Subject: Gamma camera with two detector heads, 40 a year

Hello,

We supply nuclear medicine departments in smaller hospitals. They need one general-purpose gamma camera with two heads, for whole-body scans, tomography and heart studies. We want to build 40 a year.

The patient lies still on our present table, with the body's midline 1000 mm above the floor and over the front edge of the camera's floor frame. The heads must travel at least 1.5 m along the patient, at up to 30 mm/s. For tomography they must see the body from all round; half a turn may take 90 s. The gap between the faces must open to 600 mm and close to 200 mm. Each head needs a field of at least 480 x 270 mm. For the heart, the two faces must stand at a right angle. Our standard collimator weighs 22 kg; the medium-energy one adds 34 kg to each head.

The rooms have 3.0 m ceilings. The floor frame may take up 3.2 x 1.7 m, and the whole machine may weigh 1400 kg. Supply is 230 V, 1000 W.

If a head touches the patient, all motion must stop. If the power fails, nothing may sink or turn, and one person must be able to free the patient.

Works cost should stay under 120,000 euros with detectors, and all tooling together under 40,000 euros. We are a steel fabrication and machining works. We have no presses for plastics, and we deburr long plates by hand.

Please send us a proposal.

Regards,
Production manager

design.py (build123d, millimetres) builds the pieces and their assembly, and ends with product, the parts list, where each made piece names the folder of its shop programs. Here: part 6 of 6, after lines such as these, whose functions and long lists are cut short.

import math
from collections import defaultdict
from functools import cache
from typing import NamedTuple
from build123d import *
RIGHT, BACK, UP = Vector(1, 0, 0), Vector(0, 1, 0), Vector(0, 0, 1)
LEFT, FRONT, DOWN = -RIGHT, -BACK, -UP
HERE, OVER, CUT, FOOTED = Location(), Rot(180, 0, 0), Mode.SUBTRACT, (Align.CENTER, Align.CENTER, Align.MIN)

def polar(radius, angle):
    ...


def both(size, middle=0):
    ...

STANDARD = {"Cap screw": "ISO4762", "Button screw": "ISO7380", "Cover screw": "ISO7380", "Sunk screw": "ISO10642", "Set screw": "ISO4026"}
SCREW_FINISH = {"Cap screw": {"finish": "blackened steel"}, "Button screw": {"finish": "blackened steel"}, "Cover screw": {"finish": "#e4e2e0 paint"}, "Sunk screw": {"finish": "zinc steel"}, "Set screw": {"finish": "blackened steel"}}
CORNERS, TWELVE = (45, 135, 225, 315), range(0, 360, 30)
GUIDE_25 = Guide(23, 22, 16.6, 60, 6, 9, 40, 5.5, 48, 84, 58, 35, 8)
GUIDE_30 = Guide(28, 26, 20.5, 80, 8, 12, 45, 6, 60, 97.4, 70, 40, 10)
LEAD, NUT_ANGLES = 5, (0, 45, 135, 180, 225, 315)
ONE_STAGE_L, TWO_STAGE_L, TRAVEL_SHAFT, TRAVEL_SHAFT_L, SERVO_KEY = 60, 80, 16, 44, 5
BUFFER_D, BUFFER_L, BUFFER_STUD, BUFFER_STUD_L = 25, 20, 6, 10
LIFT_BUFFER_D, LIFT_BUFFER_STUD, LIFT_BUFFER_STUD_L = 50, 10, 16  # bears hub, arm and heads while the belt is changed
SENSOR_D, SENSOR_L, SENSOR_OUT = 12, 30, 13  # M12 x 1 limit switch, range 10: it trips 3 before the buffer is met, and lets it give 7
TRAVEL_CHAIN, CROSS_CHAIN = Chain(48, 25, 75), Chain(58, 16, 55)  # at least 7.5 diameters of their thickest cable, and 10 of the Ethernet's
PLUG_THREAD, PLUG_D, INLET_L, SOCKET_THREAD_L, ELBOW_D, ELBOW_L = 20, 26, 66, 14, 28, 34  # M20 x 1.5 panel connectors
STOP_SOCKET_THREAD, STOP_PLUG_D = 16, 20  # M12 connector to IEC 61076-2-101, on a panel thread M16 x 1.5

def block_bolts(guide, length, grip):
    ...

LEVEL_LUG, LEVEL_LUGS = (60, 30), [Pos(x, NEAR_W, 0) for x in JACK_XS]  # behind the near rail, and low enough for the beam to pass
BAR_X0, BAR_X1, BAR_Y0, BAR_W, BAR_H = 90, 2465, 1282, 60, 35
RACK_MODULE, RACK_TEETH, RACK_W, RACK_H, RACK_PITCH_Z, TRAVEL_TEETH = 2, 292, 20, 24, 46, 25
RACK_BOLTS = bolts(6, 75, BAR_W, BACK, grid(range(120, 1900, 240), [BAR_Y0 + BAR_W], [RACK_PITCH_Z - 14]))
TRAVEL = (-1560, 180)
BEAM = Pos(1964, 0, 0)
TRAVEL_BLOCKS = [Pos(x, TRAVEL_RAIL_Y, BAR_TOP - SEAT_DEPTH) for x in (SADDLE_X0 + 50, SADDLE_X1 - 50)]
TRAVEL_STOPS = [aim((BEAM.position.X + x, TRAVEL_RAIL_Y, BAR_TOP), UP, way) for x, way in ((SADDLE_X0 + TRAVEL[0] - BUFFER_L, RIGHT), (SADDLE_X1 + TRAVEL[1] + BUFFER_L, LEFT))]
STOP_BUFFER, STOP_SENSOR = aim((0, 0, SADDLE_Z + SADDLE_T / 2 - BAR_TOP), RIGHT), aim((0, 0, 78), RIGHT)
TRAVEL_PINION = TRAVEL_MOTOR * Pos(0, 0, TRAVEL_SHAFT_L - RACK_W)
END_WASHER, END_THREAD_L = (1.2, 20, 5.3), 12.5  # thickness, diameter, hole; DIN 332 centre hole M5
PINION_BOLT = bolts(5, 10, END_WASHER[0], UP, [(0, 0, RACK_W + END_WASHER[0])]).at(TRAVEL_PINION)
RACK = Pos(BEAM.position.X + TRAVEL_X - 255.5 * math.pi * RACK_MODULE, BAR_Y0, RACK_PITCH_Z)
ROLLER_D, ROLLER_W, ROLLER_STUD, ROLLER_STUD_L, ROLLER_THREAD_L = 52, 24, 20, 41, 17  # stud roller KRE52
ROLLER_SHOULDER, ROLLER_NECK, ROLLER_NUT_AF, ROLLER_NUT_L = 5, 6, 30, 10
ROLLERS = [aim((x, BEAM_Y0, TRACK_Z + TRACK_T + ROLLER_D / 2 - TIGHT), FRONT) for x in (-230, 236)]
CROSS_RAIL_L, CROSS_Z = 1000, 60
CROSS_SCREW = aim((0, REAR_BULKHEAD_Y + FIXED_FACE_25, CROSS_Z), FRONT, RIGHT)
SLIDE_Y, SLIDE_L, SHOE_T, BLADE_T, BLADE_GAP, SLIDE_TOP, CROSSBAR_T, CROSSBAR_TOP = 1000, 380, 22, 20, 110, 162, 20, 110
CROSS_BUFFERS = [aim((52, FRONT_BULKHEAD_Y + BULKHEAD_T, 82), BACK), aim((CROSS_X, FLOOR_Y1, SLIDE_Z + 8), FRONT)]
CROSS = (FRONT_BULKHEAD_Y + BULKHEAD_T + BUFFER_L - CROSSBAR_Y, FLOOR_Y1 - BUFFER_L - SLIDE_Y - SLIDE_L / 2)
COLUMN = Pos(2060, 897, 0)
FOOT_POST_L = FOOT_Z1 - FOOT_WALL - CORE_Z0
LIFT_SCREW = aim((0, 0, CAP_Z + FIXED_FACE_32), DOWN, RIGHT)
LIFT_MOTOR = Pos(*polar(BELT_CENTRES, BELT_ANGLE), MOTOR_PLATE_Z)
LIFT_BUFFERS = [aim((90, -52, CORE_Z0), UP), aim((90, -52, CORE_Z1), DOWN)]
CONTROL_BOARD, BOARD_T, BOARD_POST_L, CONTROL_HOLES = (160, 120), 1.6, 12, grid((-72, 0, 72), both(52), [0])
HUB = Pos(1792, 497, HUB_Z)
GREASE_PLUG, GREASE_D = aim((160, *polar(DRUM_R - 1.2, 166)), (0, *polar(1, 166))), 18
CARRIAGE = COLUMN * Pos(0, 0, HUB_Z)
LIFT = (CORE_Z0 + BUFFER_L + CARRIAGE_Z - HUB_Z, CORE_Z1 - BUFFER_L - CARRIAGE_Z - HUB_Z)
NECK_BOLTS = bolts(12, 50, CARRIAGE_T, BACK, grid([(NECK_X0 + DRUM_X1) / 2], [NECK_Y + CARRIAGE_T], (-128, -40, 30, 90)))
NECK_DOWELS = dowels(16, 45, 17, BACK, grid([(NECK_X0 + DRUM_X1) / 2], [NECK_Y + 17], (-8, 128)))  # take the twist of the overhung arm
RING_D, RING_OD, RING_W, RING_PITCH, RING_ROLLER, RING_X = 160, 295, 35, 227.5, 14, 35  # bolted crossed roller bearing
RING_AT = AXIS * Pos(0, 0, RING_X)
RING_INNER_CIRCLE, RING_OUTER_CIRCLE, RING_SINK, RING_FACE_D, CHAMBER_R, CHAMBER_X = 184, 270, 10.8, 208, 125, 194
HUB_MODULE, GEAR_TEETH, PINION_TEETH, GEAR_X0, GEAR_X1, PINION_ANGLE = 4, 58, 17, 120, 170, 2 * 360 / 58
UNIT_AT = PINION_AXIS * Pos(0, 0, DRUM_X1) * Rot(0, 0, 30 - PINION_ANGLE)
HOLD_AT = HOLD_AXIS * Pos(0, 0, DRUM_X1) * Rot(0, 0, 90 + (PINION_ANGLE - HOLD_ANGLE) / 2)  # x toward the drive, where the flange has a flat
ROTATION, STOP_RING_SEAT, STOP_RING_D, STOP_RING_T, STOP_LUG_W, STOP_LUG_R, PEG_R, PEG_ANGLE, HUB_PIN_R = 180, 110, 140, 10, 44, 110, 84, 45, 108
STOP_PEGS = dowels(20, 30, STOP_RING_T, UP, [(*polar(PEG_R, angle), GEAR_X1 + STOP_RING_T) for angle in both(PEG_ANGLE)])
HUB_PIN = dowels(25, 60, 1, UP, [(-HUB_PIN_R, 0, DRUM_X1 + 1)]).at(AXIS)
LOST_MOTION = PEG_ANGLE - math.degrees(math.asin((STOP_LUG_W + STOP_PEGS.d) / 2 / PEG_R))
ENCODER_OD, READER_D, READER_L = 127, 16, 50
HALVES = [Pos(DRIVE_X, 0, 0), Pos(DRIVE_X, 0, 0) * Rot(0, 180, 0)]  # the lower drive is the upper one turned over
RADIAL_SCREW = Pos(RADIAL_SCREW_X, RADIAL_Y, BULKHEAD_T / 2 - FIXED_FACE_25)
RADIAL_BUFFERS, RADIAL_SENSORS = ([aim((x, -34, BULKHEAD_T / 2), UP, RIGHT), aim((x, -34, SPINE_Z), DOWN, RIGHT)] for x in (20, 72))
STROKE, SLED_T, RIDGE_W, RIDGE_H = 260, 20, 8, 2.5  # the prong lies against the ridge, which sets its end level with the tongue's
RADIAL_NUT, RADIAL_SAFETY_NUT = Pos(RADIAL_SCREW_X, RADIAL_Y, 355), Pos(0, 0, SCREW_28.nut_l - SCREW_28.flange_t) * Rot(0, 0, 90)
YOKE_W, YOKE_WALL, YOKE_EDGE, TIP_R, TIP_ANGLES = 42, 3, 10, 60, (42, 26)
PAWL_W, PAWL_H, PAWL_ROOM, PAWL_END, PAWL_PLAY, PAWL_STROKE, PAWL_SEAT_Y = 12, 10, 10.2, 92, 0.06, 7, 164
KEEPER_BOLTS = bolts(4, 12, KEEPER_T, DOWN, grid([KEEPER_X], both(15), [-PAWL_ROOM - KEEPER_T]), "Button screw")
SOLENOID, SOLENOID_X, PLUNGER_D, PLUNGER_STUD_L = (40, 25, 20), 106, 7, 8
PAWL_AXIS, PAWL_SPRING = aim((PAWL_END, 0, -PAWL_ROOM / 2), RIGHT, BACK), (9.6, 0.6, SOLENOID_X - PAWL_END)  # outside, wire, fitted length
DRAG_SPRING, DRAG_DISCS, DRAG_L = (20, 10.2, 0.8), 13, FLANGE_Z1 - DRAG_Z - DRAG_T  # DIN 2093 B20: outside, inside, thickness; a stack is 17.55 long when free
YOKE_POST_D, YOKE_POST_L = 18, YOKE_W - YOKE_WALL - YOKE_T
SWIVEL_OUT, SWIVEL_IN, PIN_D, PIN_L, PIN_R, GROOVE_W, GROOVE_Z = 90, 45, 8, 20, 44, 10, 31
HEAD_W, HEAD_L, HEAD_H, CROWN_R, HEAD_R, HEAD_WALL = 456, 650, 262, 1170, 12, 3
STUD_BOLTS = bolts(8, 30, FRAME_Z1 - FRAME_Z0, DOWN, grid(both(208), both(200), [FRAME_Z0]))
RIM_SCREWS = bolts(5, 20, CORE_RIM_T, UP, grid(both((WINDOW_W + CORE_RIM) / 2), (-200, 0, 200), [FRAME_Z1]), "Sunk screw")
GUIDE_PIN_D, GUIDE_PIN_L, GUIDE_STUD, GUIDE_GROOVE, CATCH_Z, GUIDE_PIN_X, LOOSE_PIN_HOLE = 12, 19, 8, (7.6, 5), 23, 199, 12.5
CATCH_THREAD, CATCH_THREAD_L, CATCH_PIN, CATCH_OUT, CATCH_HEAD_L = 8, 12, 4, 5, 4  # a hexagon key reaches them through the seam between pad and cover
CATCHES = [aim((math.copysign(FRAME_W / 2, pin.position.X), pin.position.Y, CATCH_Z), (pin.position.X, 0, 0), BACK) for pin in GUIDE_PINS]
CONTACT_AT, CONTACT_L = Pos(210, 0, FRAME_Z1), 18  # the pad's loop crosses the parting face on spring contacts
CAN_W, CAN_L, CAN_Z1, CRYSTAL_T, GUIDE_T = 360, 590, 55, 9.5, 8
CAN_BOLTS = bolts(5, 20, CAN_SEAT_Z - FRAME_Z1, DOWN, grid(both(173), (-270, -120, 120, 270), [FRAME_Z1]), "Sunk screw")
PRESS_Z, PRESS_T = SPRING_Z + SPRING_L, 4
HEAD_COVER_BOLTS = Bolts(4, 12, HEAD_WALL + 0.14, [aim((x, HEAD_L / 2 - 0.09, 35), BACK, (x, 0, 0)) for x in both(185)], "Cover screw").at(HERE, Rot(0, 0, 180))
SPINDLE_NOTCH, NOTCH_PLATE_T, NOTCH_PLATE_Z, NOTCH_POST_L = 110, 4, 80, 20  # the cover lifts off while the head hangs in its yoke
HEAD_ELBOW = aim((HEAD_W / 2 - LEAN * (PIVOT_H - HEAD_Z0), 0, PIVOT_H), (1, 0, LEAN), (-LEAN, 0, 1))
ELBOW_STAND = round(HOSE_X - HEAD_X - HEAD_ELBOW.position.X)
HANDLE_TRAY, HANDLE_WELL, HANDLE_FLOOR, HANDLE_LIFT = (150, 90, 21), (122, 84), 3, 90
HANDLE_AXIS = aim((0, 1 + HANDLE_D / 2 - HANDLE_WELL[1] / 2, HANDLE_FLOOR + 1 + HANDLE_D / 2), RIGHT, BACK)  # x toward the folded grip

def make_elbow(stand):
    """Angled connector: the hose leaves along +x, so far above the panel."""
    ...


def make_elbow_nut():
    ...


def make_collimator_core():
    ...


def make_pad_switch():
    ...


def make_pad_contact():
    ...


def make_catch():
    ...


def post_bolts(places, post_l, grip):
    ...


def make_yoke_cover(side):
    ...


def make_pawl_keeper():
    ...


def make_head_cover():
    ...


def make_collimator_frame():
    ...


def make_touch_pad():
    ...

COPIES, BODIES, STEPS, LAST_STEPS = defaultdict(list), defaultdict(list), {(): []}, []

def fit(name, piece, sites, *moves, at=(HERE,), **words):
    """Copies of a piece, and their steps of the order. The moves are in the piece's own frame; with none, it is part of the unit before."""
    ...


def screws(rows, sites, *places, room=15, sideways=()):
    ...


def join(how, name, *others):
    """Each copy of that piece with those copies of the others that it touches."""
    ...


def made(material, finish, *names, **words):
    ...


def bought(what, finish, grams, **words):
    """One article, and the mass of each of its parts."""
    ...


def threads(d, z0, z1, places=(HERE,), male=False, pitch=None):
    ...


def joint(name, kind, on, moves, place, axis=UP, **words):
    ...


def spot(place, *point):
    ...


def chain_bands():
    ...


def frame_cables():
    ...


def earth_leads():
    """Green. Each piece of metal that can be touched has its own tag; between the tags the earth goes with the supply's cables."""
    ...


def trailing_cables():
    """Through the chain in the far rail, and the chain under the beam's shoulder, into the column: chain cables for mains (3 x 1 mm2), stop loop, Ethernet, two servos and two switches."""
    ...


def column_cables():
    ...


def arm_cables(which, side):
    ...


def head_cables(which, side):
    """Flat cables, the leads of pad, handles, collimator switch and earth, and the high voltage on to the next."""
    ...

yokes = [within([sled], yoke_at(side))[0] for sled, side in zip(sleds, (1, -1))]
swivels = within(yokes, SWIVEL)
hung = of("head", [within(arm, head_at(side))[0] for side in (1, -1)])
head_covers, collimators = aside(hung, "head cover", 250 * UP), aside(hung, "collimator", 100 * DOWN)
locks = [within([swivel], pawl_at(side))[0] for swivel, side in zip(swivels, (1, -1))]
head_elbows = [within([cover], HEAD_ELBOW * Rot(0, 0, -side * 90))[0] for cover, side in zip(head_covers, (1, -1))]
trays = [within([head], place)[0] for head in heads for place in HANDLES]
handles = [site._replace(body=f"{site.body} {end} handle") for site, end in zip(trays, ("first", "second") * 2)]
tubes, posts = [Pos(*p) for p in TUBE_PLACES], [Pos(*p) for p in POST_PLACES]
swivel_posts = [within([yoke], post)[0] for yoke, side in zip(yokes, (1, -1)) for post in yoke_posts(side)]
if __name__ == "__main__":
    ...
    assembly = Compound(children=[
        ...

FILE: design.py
        *fit("Pawl keeper", make_pawl_keeper(), locks, 30 * DOWN),  # Pawl keeper
        *screws(KEEPER_BOLTS, locks),  # Button screw M4x12
        *fit("Upper yoke cover", make_yoke_cover(1), yokes[:1], 100 * LEFT),  # Upper yoke cover
        *fit("Lower yoke cover", make_yoke_cover(-1), yokes[1:], 100 * LEFT),  # Lower yoke cover
        *screws(post_bolts([HERE], YOKE_POST_L, YOKE_WALL), swivel_posts),  # Cover screw M4x10
        *fit("Collimator frame", make_collimator_frame(), collimators),  # Collimator frame
        *fit("Collimator core", make_collimator_core(), collimators, 60 * UP),  # Collimator core
        *screws(RIM_SCREWS, collimators),  # Sunk screw M5x20
        *fit("Pad plug", make_pad_contact(), collimators, 30 * UP, at=[CONTACT_AT]),  # Pad plug
        *fit("Pad switch", make_pad_switch(), collimators, 30 * DOWN),  # Pad switch
        *fit("Catch", make_catch(), hung, 30 * UP, at=CATCHES),  # Catch
        *screws(STUD_BOLTS, hung),  # Cap screw M8x30
        *fit("Touch pad", make_touch_pad(), hung, 60 * DOWN),  # Touch pad
        *fit("Head cover", make_head_cover(), head_covers),  # Head cover
        *fit("Head elbow", make_elbow(ELBOW_STAND), head_elbows, 30 * UP),  # Head elbow
        *fit("Elbow nut", make_elbow_nut(), head_covers, 30 * DOWN, at=[HEAD_ELBOW]),  # Elbow nut
        *screws(HEAD_COVER_BOLTS, hung, room=4, sideways=[800 * RIGHT]),  # Cover screw M4x12
    ])

    WHITE, GREY, STEEL = "#f1efec paint", "#c4c4c8 paint", "mild steel S235"
    ball_screw = "ball screw {} x 5 with flange nut{}".format
    lead_screw, diamond_pin = "lead screw Tr28 x 5, self-locking, with bronze flange nut and safety nut", "diamond locating pin {} x {}, hardened".format
    geared_servo = "servo motor 48 V {} W with holding brake, absolute encoder and {}".format
    dowel = "ISO 8734 pin {} m6 x {}, through-hardened".format
    guide = "linear guide size {}, ISO 12090".format
    energy_chain = "energy chain {} wide and {} high, radius {}, with end brackets".format
    solenoid = "pull solenoid 24 V 12 W, stroke 7, 8 N, with position switch: two positively opened contacts"
    male = lambda d, length, pitch=None: threads(d, 0, -length, male=True, pitch=pitch)
    standoff = lambda length, stud_l=6: male(4, stud_l) + threads(4, length, length - min(length - 0.5, 9))
    block_threads = lambda size: threads(size.screw, 0, -size.deep, block_bolts(size, 0, 0).seats)
    fasteners = {name: {"bought": f"{STANDARD[kind]} {size}", **SCREW_FINISH[kind]} for name in COPIES for kind, size in [name.rpartition(" ")[::2]] if kind in STANDARD}
    pieces = {
        **made(STEEL, "#26262a paint", "Far sole", "Guide bar", "Left rail wall", "Box post", "Inlet plate", "Travel stop", "Slot lip", "Fishplate"),
        **made(STEEL, GREY, "Kerb", "Right rail wall", "Far cover", "Near channel", "Near sole", "Level lug", "Right end block", "Beam front", "Beam rear"),
        **made(STEEL, "#55575c paint", "Floor tie"),
        **made(STEEL, WHITE, "Floor lug", "Left end block", "Foot plate", "Top plate", "Core", "Lift bar", "Cover tab", "Arm side"),
        **made(STEEL, "#26262a paint", "Beam floor", "Chain tray", "Beam rib", "Saddle", "Switch flag", "Chain shelf", "Pinion guard", "Deck bar", "Shoulder bar", "Spine", "Gusset", "Head base", "Spindle wall", "Handle wall", "Head end"),
        **made("structural steel S355", "blackened steel", "Cross slide", "Crossbar", "Nut housing", "Lift plate", "Upper sled", "Lower sled", "Prong", "Nut bracket", "Nut keeper", "Stop block"),
        **made("wear steel 450 HB", "steel", "Track strip", "Stop ring", "Index disc"),
        **made("steel C45", "blackened steel", "Spigot"),
        **made(STEEL, "zinc steel", "Rear bulkhead", "Front bulkhead", "Motor plate", "Brake plate", "Cable arm", "Chain arm", "Arm bulkhead", "Arm end", "Spindle cap", "Pawl keeper"),
        **made("alloy steel 42CrMo4", "steel", "Travel pinion", "Hub gear", "Hub pinion", "Pawl"),
        **made("alloy steel 42CrMo4", "blackened steel", "Spindle"),
        **made("cast iron", WHITE, "Hub housing"),
        **made("ductile iron", WHITE, "Upper yoke", "Lower yoke"),
        **made("aluminium 6061-T6", "aluminium", "Lantern", "Pressure plate", "Head lid"),
        **made("aluminium 6061-T6", "black paint", "Collimator frame"),
        **made("aluminium 5052-H32", WHITE, "Left column cover", "Right column cover", "Arm hatch", "Notch plate"),
        **made("ABS V0", "#c4c4c8 plastic", "End box", "Left beam cover", "Middle beam cover", "Right beam cover"),
        **made("ABS V0", "#f1efec plastic", "Column cap", "Foot cover", "Hub cover", "Front arm cover", "Rear arm cover", "Arm lid", "Upper yoke cover", "Lower yoke cover", "Head cover", "Touch pad"),
        **made("spring steel", "steel", "Tube spring", "Pawl spring"),
        **made("phenolic laminate", "brown plastic", "Drag ring"),
        **made("FR4", "green", "Control board", "Readout board"),
        **fasteners,
        **bought(guide(30), "blackened steel", {"Travel rail": 9970, "Cross rail": 4470, "Lift rail": 7690}),
        **bought(guide(30), "blackened steel", {"Guide block 30": 880}, threads=block_threads(GUIDE_30)),
        **bought(guide(25), "blackened steel", {"Radial rail": 3470}),
        **bought(guide(25), "blackened steel", {"Guide block 25": 510}, threads=block_threads(GUIDE_25)),
        **bought("hardened rack module 2, 20 x 24", "blackened steel", {"Rack": 6250}, threads=threads(6, -BAR_W, -BAR_W - RACK_W, RACK_BOLTS.at(RACK.inverse()).seats)),
        **bought(ball_screw(25, ""), "steel", {"Cross screw": 2700, "Ball nut 25": 330}),
        **bought(lead_screw, "steel", {"Radial screw": 2250}),
        **bought(lead_screw, "bronze", {"Radial nut": 390, "Radial safety nut": 130}),
        **bought(ball_screw(32, " and safety nut"), "steel", {"Lift screw": 10900, "Ball nut 32": 600, "Safety nut 32": 190}),
        **bought("support unit FK20, paired angular contact bearings and lock nut", "blackened steel", {"Fixed support 25": 900, "Fixed rings 25": 250}),
        **bought("support unit FK25, paired angular contact bearings and lock nut", "blackened steel", {"Fixed support 32": 1300, "Fixed rings 32": 350}),
        **bought("support unit FF20 with ball bearing", "blackened steel", {"Floating support 25": 330, "Floating ring 25": 60}),
        **bought("support unit FF25 with ball bearing", "blackened steel", {"Floating support 32": 550, "Floating ring 32": 80}),
        **bought("fail-safe jaw coupling 40 x 44, keyed clamp hubs 14 and 17, 25 N m", "steel", {"Coupling": 280}),
        **bought("parallel key 5 x 5 x 18, DIN 6885", "steel", {"Coupling key": 3.5}),
        **bought("hand crank 160 with hexagon 10 and parking magnet", "zinc steel", {"Hand crank": 290}),
        **bought(geared_servo(200, "planetary gearbox 50:1"), "black paint", {"Travel motor": 2600}),
        **bought(geared_servo(200, "planetary gearbox 50:1"), "black paint", {"Travel motor shaft": 110}, threads=threads(PINION_BOLT.d, TRAVEL_SHAFT_L, TRAVEL_SHAFT_L - END_THREAD_L)),
        **bought("servo motor 48 V 200 W with holding brake and absolute encoder", "black paint", {"Cross motor": 1400, "Cross motor shaft": 70}),
        **bought(geared_servo(400, "planetary gearbox 5:1"), "black paint", {"Lift motor": 2800, "Lift motor shaft": 75}),
        **bought("servo motor 48 V 400 W with holding brake of 0.5 N m, absolute encoder and planetary gearbox 10:1", "black paint", {"Radial motor": 2700, "Radial motor shaft": 75}),
        **bought(geared_servo(400, "worm and cycloidal gearbox 880:1, 800 N m, with geared cam limit switches"), "black paint", {"Rotation motor": 19000, "Rotation sleeve": 1400}),
        **bought("planetary gearbox 50:1 with spring-applied brake 24 V 20 W, 16 N m: holds 800 N m", "black paint", {"Arm brake": 7200, "Arm brake sleeve": 1400}),
        **bought("stud track roller KRE52 with eccentric collar", "steel", {"Roller stud": 240}, threads=threads(ROLLER_STUD, 0, ROLLER_THREAD_L, [Pos(0, 0, ROLLER_SHOULDER - ROLLER_STUD_L)], True, 1.5)),
        **bought("stud track roller KRE52 with eccentric collar", "steel", {"Roller": 240}),
        **bought("spacer ring 32 x 24.2 x 5", "steel", {"Roller spacer": 14}),
        **bought("large or penny washer M5, 20 x 1.2", "zinc steel", {"End washer": 3}),
        "Roller nut": {"bought": f"ISO4035 M{ROLLER_STUD}x1.5"},
        "Washer M6": {"bought": "ISO7089 M6"},
        "Earth nut": {"bought": "ISO4032 M4"},
        **bought("pulley HTD 5M, 48 teeth", "aluminium", {"Screw pulley": 380}),
        **bought("pulley HTD 5M, 24 teeth", "aluminium", {"Motor pulley": 80}),
        **bought("toothed belt HTD 5M, 670 x 25", "black rubber", {"Belt": 60}, material="rubber"),
        **bought("parallel key 6 x 6 x 72, DIN 6885", "steel", {"Lift key": 20}),
        **bought("parallel key 14 x 9 x 70, DIN 6885", "steel", {"Pinion key": 66}),
        **bought("spring-applied brake 24 V 20 W, 16 N m", "zinc steel", {"Lift brake": 1900, "Lift brake disc": 200}),
        **bought(solenoid, "zinc steel", {"Solenoid": 105}),
        **bought(solenoid, "black plastic", {"Pawl switch": 8}),
        **bought(solenoid, "zinc steel", {"Plunger": 12}, threads=threads(4, 0, -PLUNGER_STUD_L, [PAWL_AXIS], male=True)),
        **bought("sealed crossed roller bearing 160 x 295 x 35", "steel", {"Hub outer ring": 6550}),
        **bought("sealed crossed roller bearing 160 x 295 x 35", "steel", {"Hub inner ring": 4850}, threads=threads(10, 0, RING_W, [Pos(*polar(RING_INNER_CIRCLE / 2, a)) for a in TWELVE])),
        **bought("sealed double taper roller bearing 40 x 72 x 34", "steel", {"Swivel cup": 300, "Swivel cones": 280}),
        **bought(f"stack of {DRAG_DISCS} disc springs DIN 2093 B20 in series, free length 17.55, 715 N as fitted", "blackened steel", {"Drag spring": 19}),
        **bought("shim ring 40 x 50 x 1, DIN 988", "steel", {"Spindle shim": 5.5}),
        **bought("needle roller bearing RNA6905, 30 x 42 x 30", "steel", {"Needle bearing": 112}),
        **bought("absolute magnetic ring encoder 24 V", "steel", {"Encoder ring": 370}),
        **bought("reading head M16 x 1 for the ring encoder, 24 V", "stainless steel", {"Encoder reader": 60}, threads=threads(READER_D, 0, READER_L, male=True, pitch=1)),
        **bought("grease plug M18 x 1.5", "black plastic", {"Grease plug": 5}, threads=male(GREASE_D, 10, 1.5)),

        **bought("rubber buffer 25 x 20 with stud M6 x 10", "black rubber", {"Buffer": 20}, threads=male(BUFFER_STUD, BUFFER_STUD_L)),
        **bought("rubber buffer 50 x 20 with stud M10 x 16", "black rubber", {"Lift buffer": 110}, threads=male(LIFT_BUFFER_STUD, LIFT_BUFFER_STUD_L)),
        **bought("hardened rest button 16 x 17 with stud M6 x 10", "blackened steel", {"Steel stop": 24}, threads=male(BUFFER_STUD, BUFFER_STUD_L)),
        **bought("inductive limit switch M12 x 1, range 10, 24 V", "stainless steel", {"Limit switch": 25}, threads=male(SENSOR_D, SENSOR_L - SENSOR_OUT, 1)),
        **bought("spacer 11 x 8.4 x 4", "zinc steel", {"Cover sleeve": 1.2}),
        **bought("spacer 12 x 6.4", "zinc steel", {"Motor spacer": 20, "Brake spacer": 57, "Shoulder spacer": 13}),
        **bought(energy_chain(*TRAVEL_CHAIN), "black plastic", {"Travel chain end": 25}),
        **bought(energy_chain(*CROSS_CHAIN), "black plastic", {"Cross chain end": 20}),
        **bought("hex standoff M4 x 12", "brass", {"Board standoff": 4}, threads=standoff(BOARD_POST_L, 10)),
        **bought("hex standoff M4 x 25", "brass", {"Cover standoff": 9}, threads=standoff(FOOT_POST_L)),
        **bought("hex standoff M4 x 20", "brass", {"Notch standoff": 7}, threads=standoff(NOTCH_POST_L)),
        **bought("hex standoff M4 x 106", "aluminium", {"Tube standoff": 12}, threads=standoff(PRESS_Z - CAN_Z1)),
        **bought("isolating transformer 230 V 1000 VA, potted, with fuse", "black plastic", {"Transformer": 8200}),
        **bought("power supply 230 V to 48 V 750 W", "aluminium", {"Motor supply": 1640}),
        **bought("shunt regulator 48 V with brake resistor 200 W", "aluminium", {"Shunt regulator": 450}),
        **bought("crimp ring terminal M4, 1.5-2.5 mm2", "tin", {"Earth tag": 1}, material="copper"),
        **bought("power supply 230 V to 24 V 350 W", "aluminium", {"Logic supply": 760}),
        **bought("block of five circuit breakers 24 V: 4, 3, 2, 4 and 1 A", "grey plastic", {"Breakers": 250}),
        **bought("Ethernet switch 24 V 3 W, five ports", "black paint", {"Network switch": 110}),
        **bought("safety relay 24 V, two channels, four contacts, with muting input", "yellow plastic", {"Safety relay": 300}),
        **bought("contactor 48 V 40 A, coil 24 V", "grey plastic", {"Contactor": 450}),
        **bought("servo drive 48 V, 10 A, 30 A peak, with brake output, limit inputs and safe torque off", "black paint", {"Servo drive": 300}),
        **bought("junction box with keyed sockets for 48 V, 24 V and the stop loop", "grey plastic", {"Junction": 150}),
        **bought("appliance inlet IEC 60320 C14, 250 V 10 A, with locking C13 connector", "black plastic", {"Mains inlet": 55}),
        **bought("RJ45 feed-through M20 x 1.5 with sealed plug", "black plastic", {"Network inlet": 45}, threads=male(PLUG_THREAD, SOCKET_THREAD_L, 1.5)),
        **bought("M12 socket, eight poles, A-coded, 24 V, panel thread M16 x 1.5, with plug", "black plastic", {"Stop loop inlet": 40}, threads=male(STOP_SOCKET_THREAD, SOCKET_THREAD_L, 1.5)),
        **bought("angled hose connector M20 x 1.5", "black plastic", {"Arm elbow": 70, "Head elbow": 40}, threads=male(PLUG_THREAD, 10, 1.5)),
        **bought("lock nut M20 x 1.5", "brass", {"Elbow nut": 5}, threads=threads(PLUG_THREAD, -HEAD_WALL, -HEAD_WALL - 3, pitch=1.5)),
        **bought("push-in grommet for a hole of 22 in 6", "black rubber", {"Core grommet": 3}, material="rubber"),
        **bought("push-in grommet for a hole of 30 in 10", "black rubber", {"Gusset grommet": 5}, material="rubber"),
        **bought("blind grommet for a hole of 20 in 4", "#f1efec rubber", {"Crank plug": 2}, material="rubber"),
        **bought("cable gland M12 x 1.5", "black plastic", {"Cord gland": 5}, threads=male(SENSOR_D, 8, 1.5)),
        **bought("split grommet 26 x 30 for six flat cables and one round, light-tight", "black rubber", {"Lid gland": 18}, material="rubber"),
        **bought("self-adhesive foam tape 10 x 3, light-tight", "black foam", {"Lid gasket": 6}, material="foam"),
        **bought("hood of lead sheet 8, on a steel strap", "dark grey", {"Lead hood": 685}, material="lead"),
        **bought("strap handle 110", "zinc steel", {"Lid handle": 105}),
        **bought("hand control 24 V with stop button, back-off key, change key and magnet", "#8e9094 plastic", {"Pendant": 180}),
        **bought("lead sheet 10, cut to size", "dark grey", {"Lead side": 10750, "Lead end": 6360, "Lead lid": 26400}, material="lead"),
        **bought("NaI(Tl) crystal 9.5 thick, sealed in its can", "aluminium", {"Crystal can": 1300}, threads=threads(5, -10, -22, CAN_BOLTS.seats) + threads(4, CAN_Z1, CAN_Z1 - 9, posts)),
        **bought("NaI(Tl) crystal 9.5 thick, sealed in its can", "clear", {"Crystal": 6320, "Crystal window": 6100}, material="glass"),
        **bought("light guide, optical glass 8 thick", "clear", {"Light guide": 3700}, material="glass"),
        **bought("hexagonal photomultiplier 64 with divider, 1000 V", "clear", {"Photomultiplier": 140}, material="glass"),
        **bought("mu-metal shield for the photomultiplier", "blackened steel", {"Tube sleeve": 95}),
        **bought("acquisition processor 24 V 15 W, 48 channels, with Ethernet and inclinometer", "aluminium", {"Processor": 350}),
        **bought("high voltage module 24 V to 1000 V 10 mA", "aluminium", {"High voltage module": 200}),
        **bought("blower 24 V 3 W", "black plastic", {"Blower": 70}),
        **bought("lead foil honeycomb, low energy, 24 thick, cast into its lead rim", "dark grey", {"Collimator core": 17060}, material="lead"),
        **bought("pressure-sensitive switch mat 24 V, two channels, 15 N, ISO 13856-3", "black rubber", {"Pad switch": 900}),
        **bought("spring contact block M12 x 1, four poles, 24 V", "black plastic", {"Pad contact": 4}, threads=male(SENSOR_D, CONTACT_L, 1)),
        **bought("flat contact plug M12 x 1, four poles, 24 V", "black plastic", {"Pad plug": 4}, threads=male(SENSOR_D, CONTACT_L, 1)),
        **bought("taper-nosed locating pin 12 with groove and stud M8", "steel", {"Guide pin": 17}, threads=male(GUIDE_STUD, GUIDE_STUD)),
        **bought("safety plunger switch M12 x 1, 24 V, two positively opened contacts and one make contact", "stainless steel", {"Collimator switch": 22}, threads=threads(SENSOR_D, 2, SENSOR_L - 6, male=True, pitch=1)),
        **bought("spring catch M8, key-drawn, with rest position, pin 4", "steel", {"Catch": 7}, threads=male(CATCH_THREAD, CATCH_THREAD_L)),
        **bought("rubber buffer 25 x 20 with stud M6 x 10", "#d8e0e0 rubber", {"Dock buffer": 20}, threads=male(BUFFER_STUD, BUFFER_STUD_L)),
        **bought(dowel(PIN_D, PIN_L), "steel", {"Stop pin": 8}, material="hardened steel"),
        **bought(dowel(*NECK_DOWELS[:2]), "steel", {"Neck dowel": 70}, material="hardened steel"),
        **bought(dowel(*STOP_PEGS[:2]), "steel", {"Stop peg": 73}, material="hardened steel"),
        **bought(dowel(*HUB_PIN[:2]), "steel", {"Hub pin": 228}, material="hardened steel"),
        **bought(diamond_pin(*NECK_DOWELS[:2]), "steel", {"Neck diamond pin": 60}, material="hardened steel"),
        **bought("self-adhesive silicone lip seal 44 x 1.5", "#f1efec rubber", {"Left slot seal": 130, "Right slot seal": 130}, material="silicone", flexible=True),
        **bought("recessed folding handle 110, spring return, with safety switch 24 V: two positively opened contacts and one make contact", "#f1efec paint", {"Handle tray": 330, "Handle": 75}),
    }

    def copy(name, number=1):
        return f"{name}-{number}"

    def nearest(name, place):
        distances = [(other.position - place.position).length for other in COPIES[name]]
        return copy(name, distances.index(min(distances)) + 1)

    pair = (("upper", 1), ("lower", 2))
    product = {
        "name": "Dual-head gamma camera gantry",
        "yearly": 40,
        "pieces": pieces,
        "bodies": BODIES,
        "joins": [
            *join("weld", "Far sole", "Guide bar", "Kerb", "Left rail wall", "Right rail wall", "Box post", "Inlet plate"),  # all welds are MAG fillets
            *join("weld", "Near sole", "Near channel", "Floor lug", "Level lug"),  # stitched, 40 in every 200
            *join("weld", "Beam floor", "Beam rib", "Beam front", "Beam rear"),
            *join("weld", "Chain tray", "Beam floor", "Beam front", "Beam rear"),  # stitched to the floor
            *join("weld", "Beam rib", "Beam front", "Beam rear"),
            *join("weld", "Beam rear", "Saddle"),
            *join("weld", "Switch flag", "Saddle", "Chain shelf"),
            *join("weld", "Core", "Lift bar", "Foot plate", "Top plate"),
            *join("weld", "Cover tab", "Foot plate", "Top plate", "Spine"),
            *join("weld", "Spine", "Arm side", "Gusset"),
            *join("weld", "Gusset", "Arm side"),
            *join("weld", "Head base", "Spindle wall", "Handle wall", "Head end"),
            *join("weld", "Head end", "Spindle wall", "Handle wall"),
            *join("glue", "Slot lip", "Far cover"),
            *join("glue", "Track strip", "Near channel"),
            *[[copy(f"{side} slot seal"), copy(f"{side} column cover"), "glue"] for side in ("Left", "Right")],
            *join("glue", "Lead side", "Spindle wall", "Handle wall"),
            *join("glue", "Lead end", "Head end"),
            *join("glue", "Lead lid", "Head lid", "Lid gasket"),
            *join("glue", "Light guide", "Crystal window"),  # optical silicone
            *join("glue", "Photomultiplier", "Light guide"),  # optical gel, which only wets: the springs hold the tubes, and each can be drawn
            *[[copy("Tube sleeve", k + 1), copy("Photomultiplier", k + 1), "glue"] for k in range(2 * len(tubes))],  # potted
            *join("glue", "Pad switch", "Collimator frame", "Collimator core", "Touch pad"),
            *join("glue", "Encoder ring", "Hub gear"),
            *join("press", "Travel pinion", "Travel motor shaft"),  # the key drives it, and the end screw keeps it on
            *join("press", "Motor pulley", "Lift motor shaft"),  # both pulleys are a push fit on their keys, held by set screws in their hubs
            *join("press", "Lift screw", "Screw pulley"),
            *join("press", "Lift screw", "Fixed rings 32", "Floating ring 32"),  # light bearing seats: the units' own lock nuts take the thrust
            *join("press", "Cross screw", "Fixed rings 25", "Floating ring 25"),
            *join("press", "Radial screw", "Fixed rings 25", "Floating ring 25"),
            *join("press", "Hub pinion", "Rotation sleeve", "Arm brake sleeve"),  # shrunk in, and keyed
            *join("press", "Swivel cup", "Upper yoke", "Lower yoke"),  # against its shoulder
            *join("press", "Hub housing", "Neck dowel", "Neck diamond pin", "Hub pin", "Needle bearing"),
            *join("press", "Stop peg", "Hub gear"),
            *join("clamp", "Coupling", "Cross screw", "Radial screw", "Cross motor shaft", "Radial motor shaft"),  # the keys carry the torque
            *join("press", "Stop pin", "Spindle"),  # shut in between the head's wall and the floor of its groove
            *join("magnet", "Pendant", "Right end block"),
            *join("magnet", "Hand crank", "Right rail wall"),
        ],
        "joints": [
            joint("travel", "slide", "frame", "beam", BEAM * TRAVEL_BLOCKS[0], RIGHT, range=TRAVEL),
            joint("travel pinion", "hinge", "beam", "travel pinion", BEAM * TRAVEL_PINION),
            joint("left roller", "hinge", "beam", "left roller", BEAM * ROLLERS[0]),
            joint("right roller", "hinge", "beam", "right roller", BEAM * ROLLERS[1]),
            joint("cross", "slide", "beam", "column", BEAM * Pos(0, SLIDE_Y, CROSS_Z), BACK, range=CROSS),
            joint("cross screw", "hinge", "beam", "cross screw", BEAM * CROSS_SCREW),
            joint("lift", "slide", "column", "lift", CARRIAGE, range=LIFT),
            joint("lift screw", "hinge", "column", "lift screw", COLUMN * LIFT_SCREW, DOWN),
            joint("lift pulley", "hinge", "column", "lift pulley", COLUMN * LIFT_MOTOR),
            joint("rotation", "hinge", "lift", "arm", HUB * RING_AT, range=both(ROTATION)),
            joint("stop ring", "hinge", "arm", "stop ring", HUB * RING_AT, range=both(LOST_MOTION)),
            joint("hub pinion", "hinge", "lift", "hub pinion", HUB * UNIT_AT),
            joint("brake pinion", "hinge", "lift", "brake pinion", HUB * HOLD_AT),
            *[joint(f"{which} radial", "slide", "arm", f"{which} sled", HUB * half * RADIAL_NUT, range=(-STROKE, 0)) for (which, _), half in zip(pair, HALVES)],
            *[joint(f"{which} radial screw", "hinge", "arm", f"{which} radial screw", HUB * half * RADIAL_SCREW) for (which, _), half in zip(pair, HALVES)],
            *[joint(f"{which} swivel", "hinge", f"{which} sled", f"{which} head", swivels[k - 1].place, UP if k == 1 else DOWN, range=(-SWIVEL_OUT, SWIVEL_IN), after={f"{which} pawl": PAWL_STROKE}, holds_by=[copy("Pawl", k), copy("Index disc", k)]) for which, k in pair],
            *[joint(f"{which} pawl", "slide", f"{which} sled", f"{which} pawl", locks[k - 1].place * PAWL_AXIS, range=(0, PAWL_STROKE)) for which, k in pair],
            *[joint(handle.body, "hinge", site.body, handle.body, site.place * HANDLE_AXIS, range=(0, HANDLE_LIFT), holds_by=[copy("Handle", k), copy("Handle tray", k)]) for k, (site, handle) in enumerate(zip(trays, handles), 1)],
        ],
        "stops": [
            *[{"joint": "travel", "at": at, "between": ["Saddle-1", nearest("Buffer", stop * STOP_BUFFER)]} for at, stop in zip(TRAVEL, TRAVEL_STOPS)],
            *[{"joint": "cross", "at": at, "between": [name, nearest("Buffer", BEAM * buffer)]} for at, name, buffer in zip(CROSS, ("Crossbar-1", "Cross slide-2"), CROSS_BUFFERS)],
            *[{"joint": "lift", "at": at, "between": ["Lift plate-1", nearest("Lift buffer", COLUMN * buffer)]} for at, buffer in zip(LIFT, LIFT_BUFFERS)],
            *[{"joint": f"{which} radial", "at": at, "between": [copy(f"{which.title()} sled"), nearest("Buffer", HUB * half * buffer)]} for (which, _), half in zip(pair, HALVES) for at, buffer in zip((-STROKE, 0), RADIAL_BUFFERS)],
            *[{"joint": f"{which} swivel", "at": at, "between": [copy("Stop pin", k), copy(f"{which.title()} yoke")]} for which, k in pair for at in (-SWIVEL_OUT, SWIVEL_IN)],
            *[{"joint": f"{which} pawl", "at": at, "between": [copy(a, k), copy(b, k)]} for which, k in pair for at, a, b in ((0, "Pawl", "Index disc"), (PAWL_STROKE, "Plunger", "Solenoid"))],
            *[{"joint": handle.body, "at": at, "between": [copy("Handle", k), copy("Handle tray", k)]} for k, handle in enumerate(handles, 1) for at in (0, HANDLE_LIFT)],
            *[{"joint": "stop ring", "at": at, "between": ["Stop ring-1", copy("Stop peg", k + 1)]} for k, at in enumerate(both(LOST_MOTION))],
        ],
        "followers": [{"joint": "stop ring", "between": ["Stop ring-1", "Hub pin-1"], "pushed": True}],
        "springs": [{"copy": copy("Pawl spring", k), "from": [f"{which} sled", spot(locks[k - 1].place * PAWL_AXIS, 0, 0, PAWL_SPRING[2])], "to": [f"{which} pawl", spot(locks[k - 1].place * PAWL_AXIS, 0, 0, 0)]} for which, k in pair],
        "bends": [[copy(f"{side} slot seal"), other] for side in ("Left", "Right") for other in ("Hub housing-1", "Neck dowel-1", "Neck diamond pin-1", *(copy("Cap screw M12x50", k + 1) for k in range(len(NECK_BOLTS.seats))))],
        "couples": [
            {"follows": "travel pinion", "drive": "travel", "ratio": 360 / (math.pi * RACK_MODULE * TRAVEL_TEETH), "between": ["Travel pinion-1", "Rack-1"]},
            *[{"follows": f"{which} roller", "drive": "travel", "between": [copy("Roller", k), "Track strip-1"], "friction": True} for which, k in (("left", 1), ("right", 2))],
            {"follows": "cross screw", "drive": "cross", "ratio": 360 / LEAD, "between": ["Cross screw-1", "Ball nut 25-1"], "unit": True},
            {"follows": "lift screw", "drive": "lift", "ratio": -360 / LEAD, "between": ["Lift screw-1", "Ball nut 32-1"], "unit": True},
            {"follows": "lift pulley", "drive": "lift screw", "between": ["Motor pulley-1", "Screw pulley-1"], "belt": "Belt-1"},
            *[{"follows": f"{which} pinion", "drive": "rotation", "ratio": -GEAR_TEETH / PINION_TEETH, "between": [copy("Hub pinion", k), "Hub gear-1"]} for which, k in (("hub", 1), ("brake", 2))],
            *[{"follows": f"{which} radial screw", "drive": f"{which} radial", "ratio": -360 / LEAD, "between": [copy("Radial screw", k), copy("Radial nut", k)], "unit": True} for which, k in pair],
        ],
        "drives": [
            {"joint": "travel", "by": ["Travel motor-1", "Travel motor shaft-1"], "rated": 1150, "peak": 2300, "speed": 30, "brake": True},
            {"joint": "cross", "by": ["Cross motor-1", "Cross motor shaft-1"], "rated": 700, "peak": 2100, "speed": 50, "brake": True},
            {"joint": "lift", "by": ["Lift motor-1", "Lift motor shaft-1"], "rated": 13000, "peak": 26000, "speed": 25, "brake": True},
            {"joint": "rotation", "by": ["Rotation motor-1", "Rotation sleeve-1"], "rated": 2400, "peak": 3600, "speed": 5.4, "brake": True},
            *[{"joint": f"{which} radial", "by": [copy("Radial motor", k), copy("Radial motor shaft", k)], "rated": 6000, "peak": 12000, "speed": 25, "brake": True} for which, k in pair],
        ],
        "tools": [{"on": copy("Collimator frame", k), "at": hung[k - 1].place.position, "payload_kg": 34} for _, k in pair],  # what a medium-energy collimator adds
        # Supply rails
        #   230 V 4.3 A   inlet, fused isolating transformer, feed cable through both chains, to the two supplies in the column
        #   48 V 15.6 A   motor supply, contactor, bus through four drives in the column, arm cable to two drives in the arm (10 A each, 30 A peak);
        #                 the shunt regulator on the bus burns what the sinking lift and the overhung arm feed back
        #   24 V 14.5 A   logic supply, through a breaker each: safety relay and motor brakes 4 A, control board and the two second brakes 3 A (its outlets have 0.5 A fuses),
        #                 drive logic 2 A, arm and both heads 4 A, network switch 1 A
        #   1000 V 10 mA  the module in each head
        #   earth         far rail, beam, core, carriage, arm, both heads and the three metal covers each have their own tag
        # Each servo has one hybrid cable for motor, holding brake and encoder: travel, cross, rotation and lift from drives 1 to 4, the radial ones from 5 and 6.
        # The control board reads six limit switches and the ring encoder. The rotation's cam switches, at 182 degrees, and the four radial limit switches go to their drives.
        # The second brakes of lift and arm each have an output of the board. The arm's closes at rest, and as soon as the ring encoder and the motor's encoder disagree.
        # Lifting either handle draws that head's pawl, through the hose and a spare output of its radial drive. The blowers hang on the heads' processors.
        # Each processor digitises its 48 tubes singly and trims their gains; the counts go by Ethernet through hose, arm switch, hub, column switch and both chains to the inlet.
        # Stop loop, in two channels: hand control, console stop, and for each head its pawl switch, both handles and the pad, through hose, arm junction and a cable of its own through the hub.
        # So nothing moves by power while a hand holds a handle, or a head stands between two notches.
        # The collimator switch bridges the pad's contact block while the collimator is off or loose, and tells the controller so through a spare input of the radial drive.
        # The axes then run only while the change key is held, at 5 mm/s: a bare head is driven onto the cart, or placed for the flood check.
        # The relay's contacts drop the contactor, take the torque off all six drives, and cut the supply of every brake; the two second brakes are fed through them too.
        # While the back-off key is held, the relay mutes the pads, and the drives run outward only, at 5 mm/s. Without power the hand crank winds either head out.
        "cables": [*frame_cables(), *chain_bands(), *earth_leads(), *trailing_cables(), *column_cables(), *[lead for which, side in (("upper", 1), ("lower", -1)) for lead in arm_cables(which, side) + head_cables(which, side)]],
        "order": STEPS[()],
        "show": [
            {"move": {"travel": -900, "cross": -200, "lift": -100}, "seconds": 1.4},
            {"move": {"upper radial": -150, "lower radial": -150}, "seconds": 0.7},
            {"move": {"rotation": -90, "cross": -500, "lift": -400}, "seconds": 1.6},
            {"move": {"rotation": 0, "cross": 0, "lift": 0, "travel": 0, "upper radial": 0, "lower radial": 0}, "seconds": 1.5},
            {"move": {"upper pawl": PAWL_STROKE, "lower pawl": PAWL_STROKE} | {handle.body: HANDLE_LIFT for handle in handles}, "seconds": 0.3},
            {"move": {"upper swivel": -SWIVEL_IN, "lower swivel": -SWIVEL_IN}, "seconds": 0.7},  # opened to a right angle, for the heart
            {"move": {"upper swivel": 0, "lower swivel": 0}, "seconds": 0.6},
            {"move": {"upper pawl": 0, "lower pawl": 0} | {handle.body: 0 for handle in handles}, "seconds": 0.3},
        ],
        "stands": False,
        "mounted": ["Far sole-1", "Floor lug-1", "Floor lug-2", *[copy("Level lug", k + 1) for k in range(len(LEVEL_LUGS))]],
        "spec": {"grams": 1150000, "volts": 230, "watts": 1000},
    }
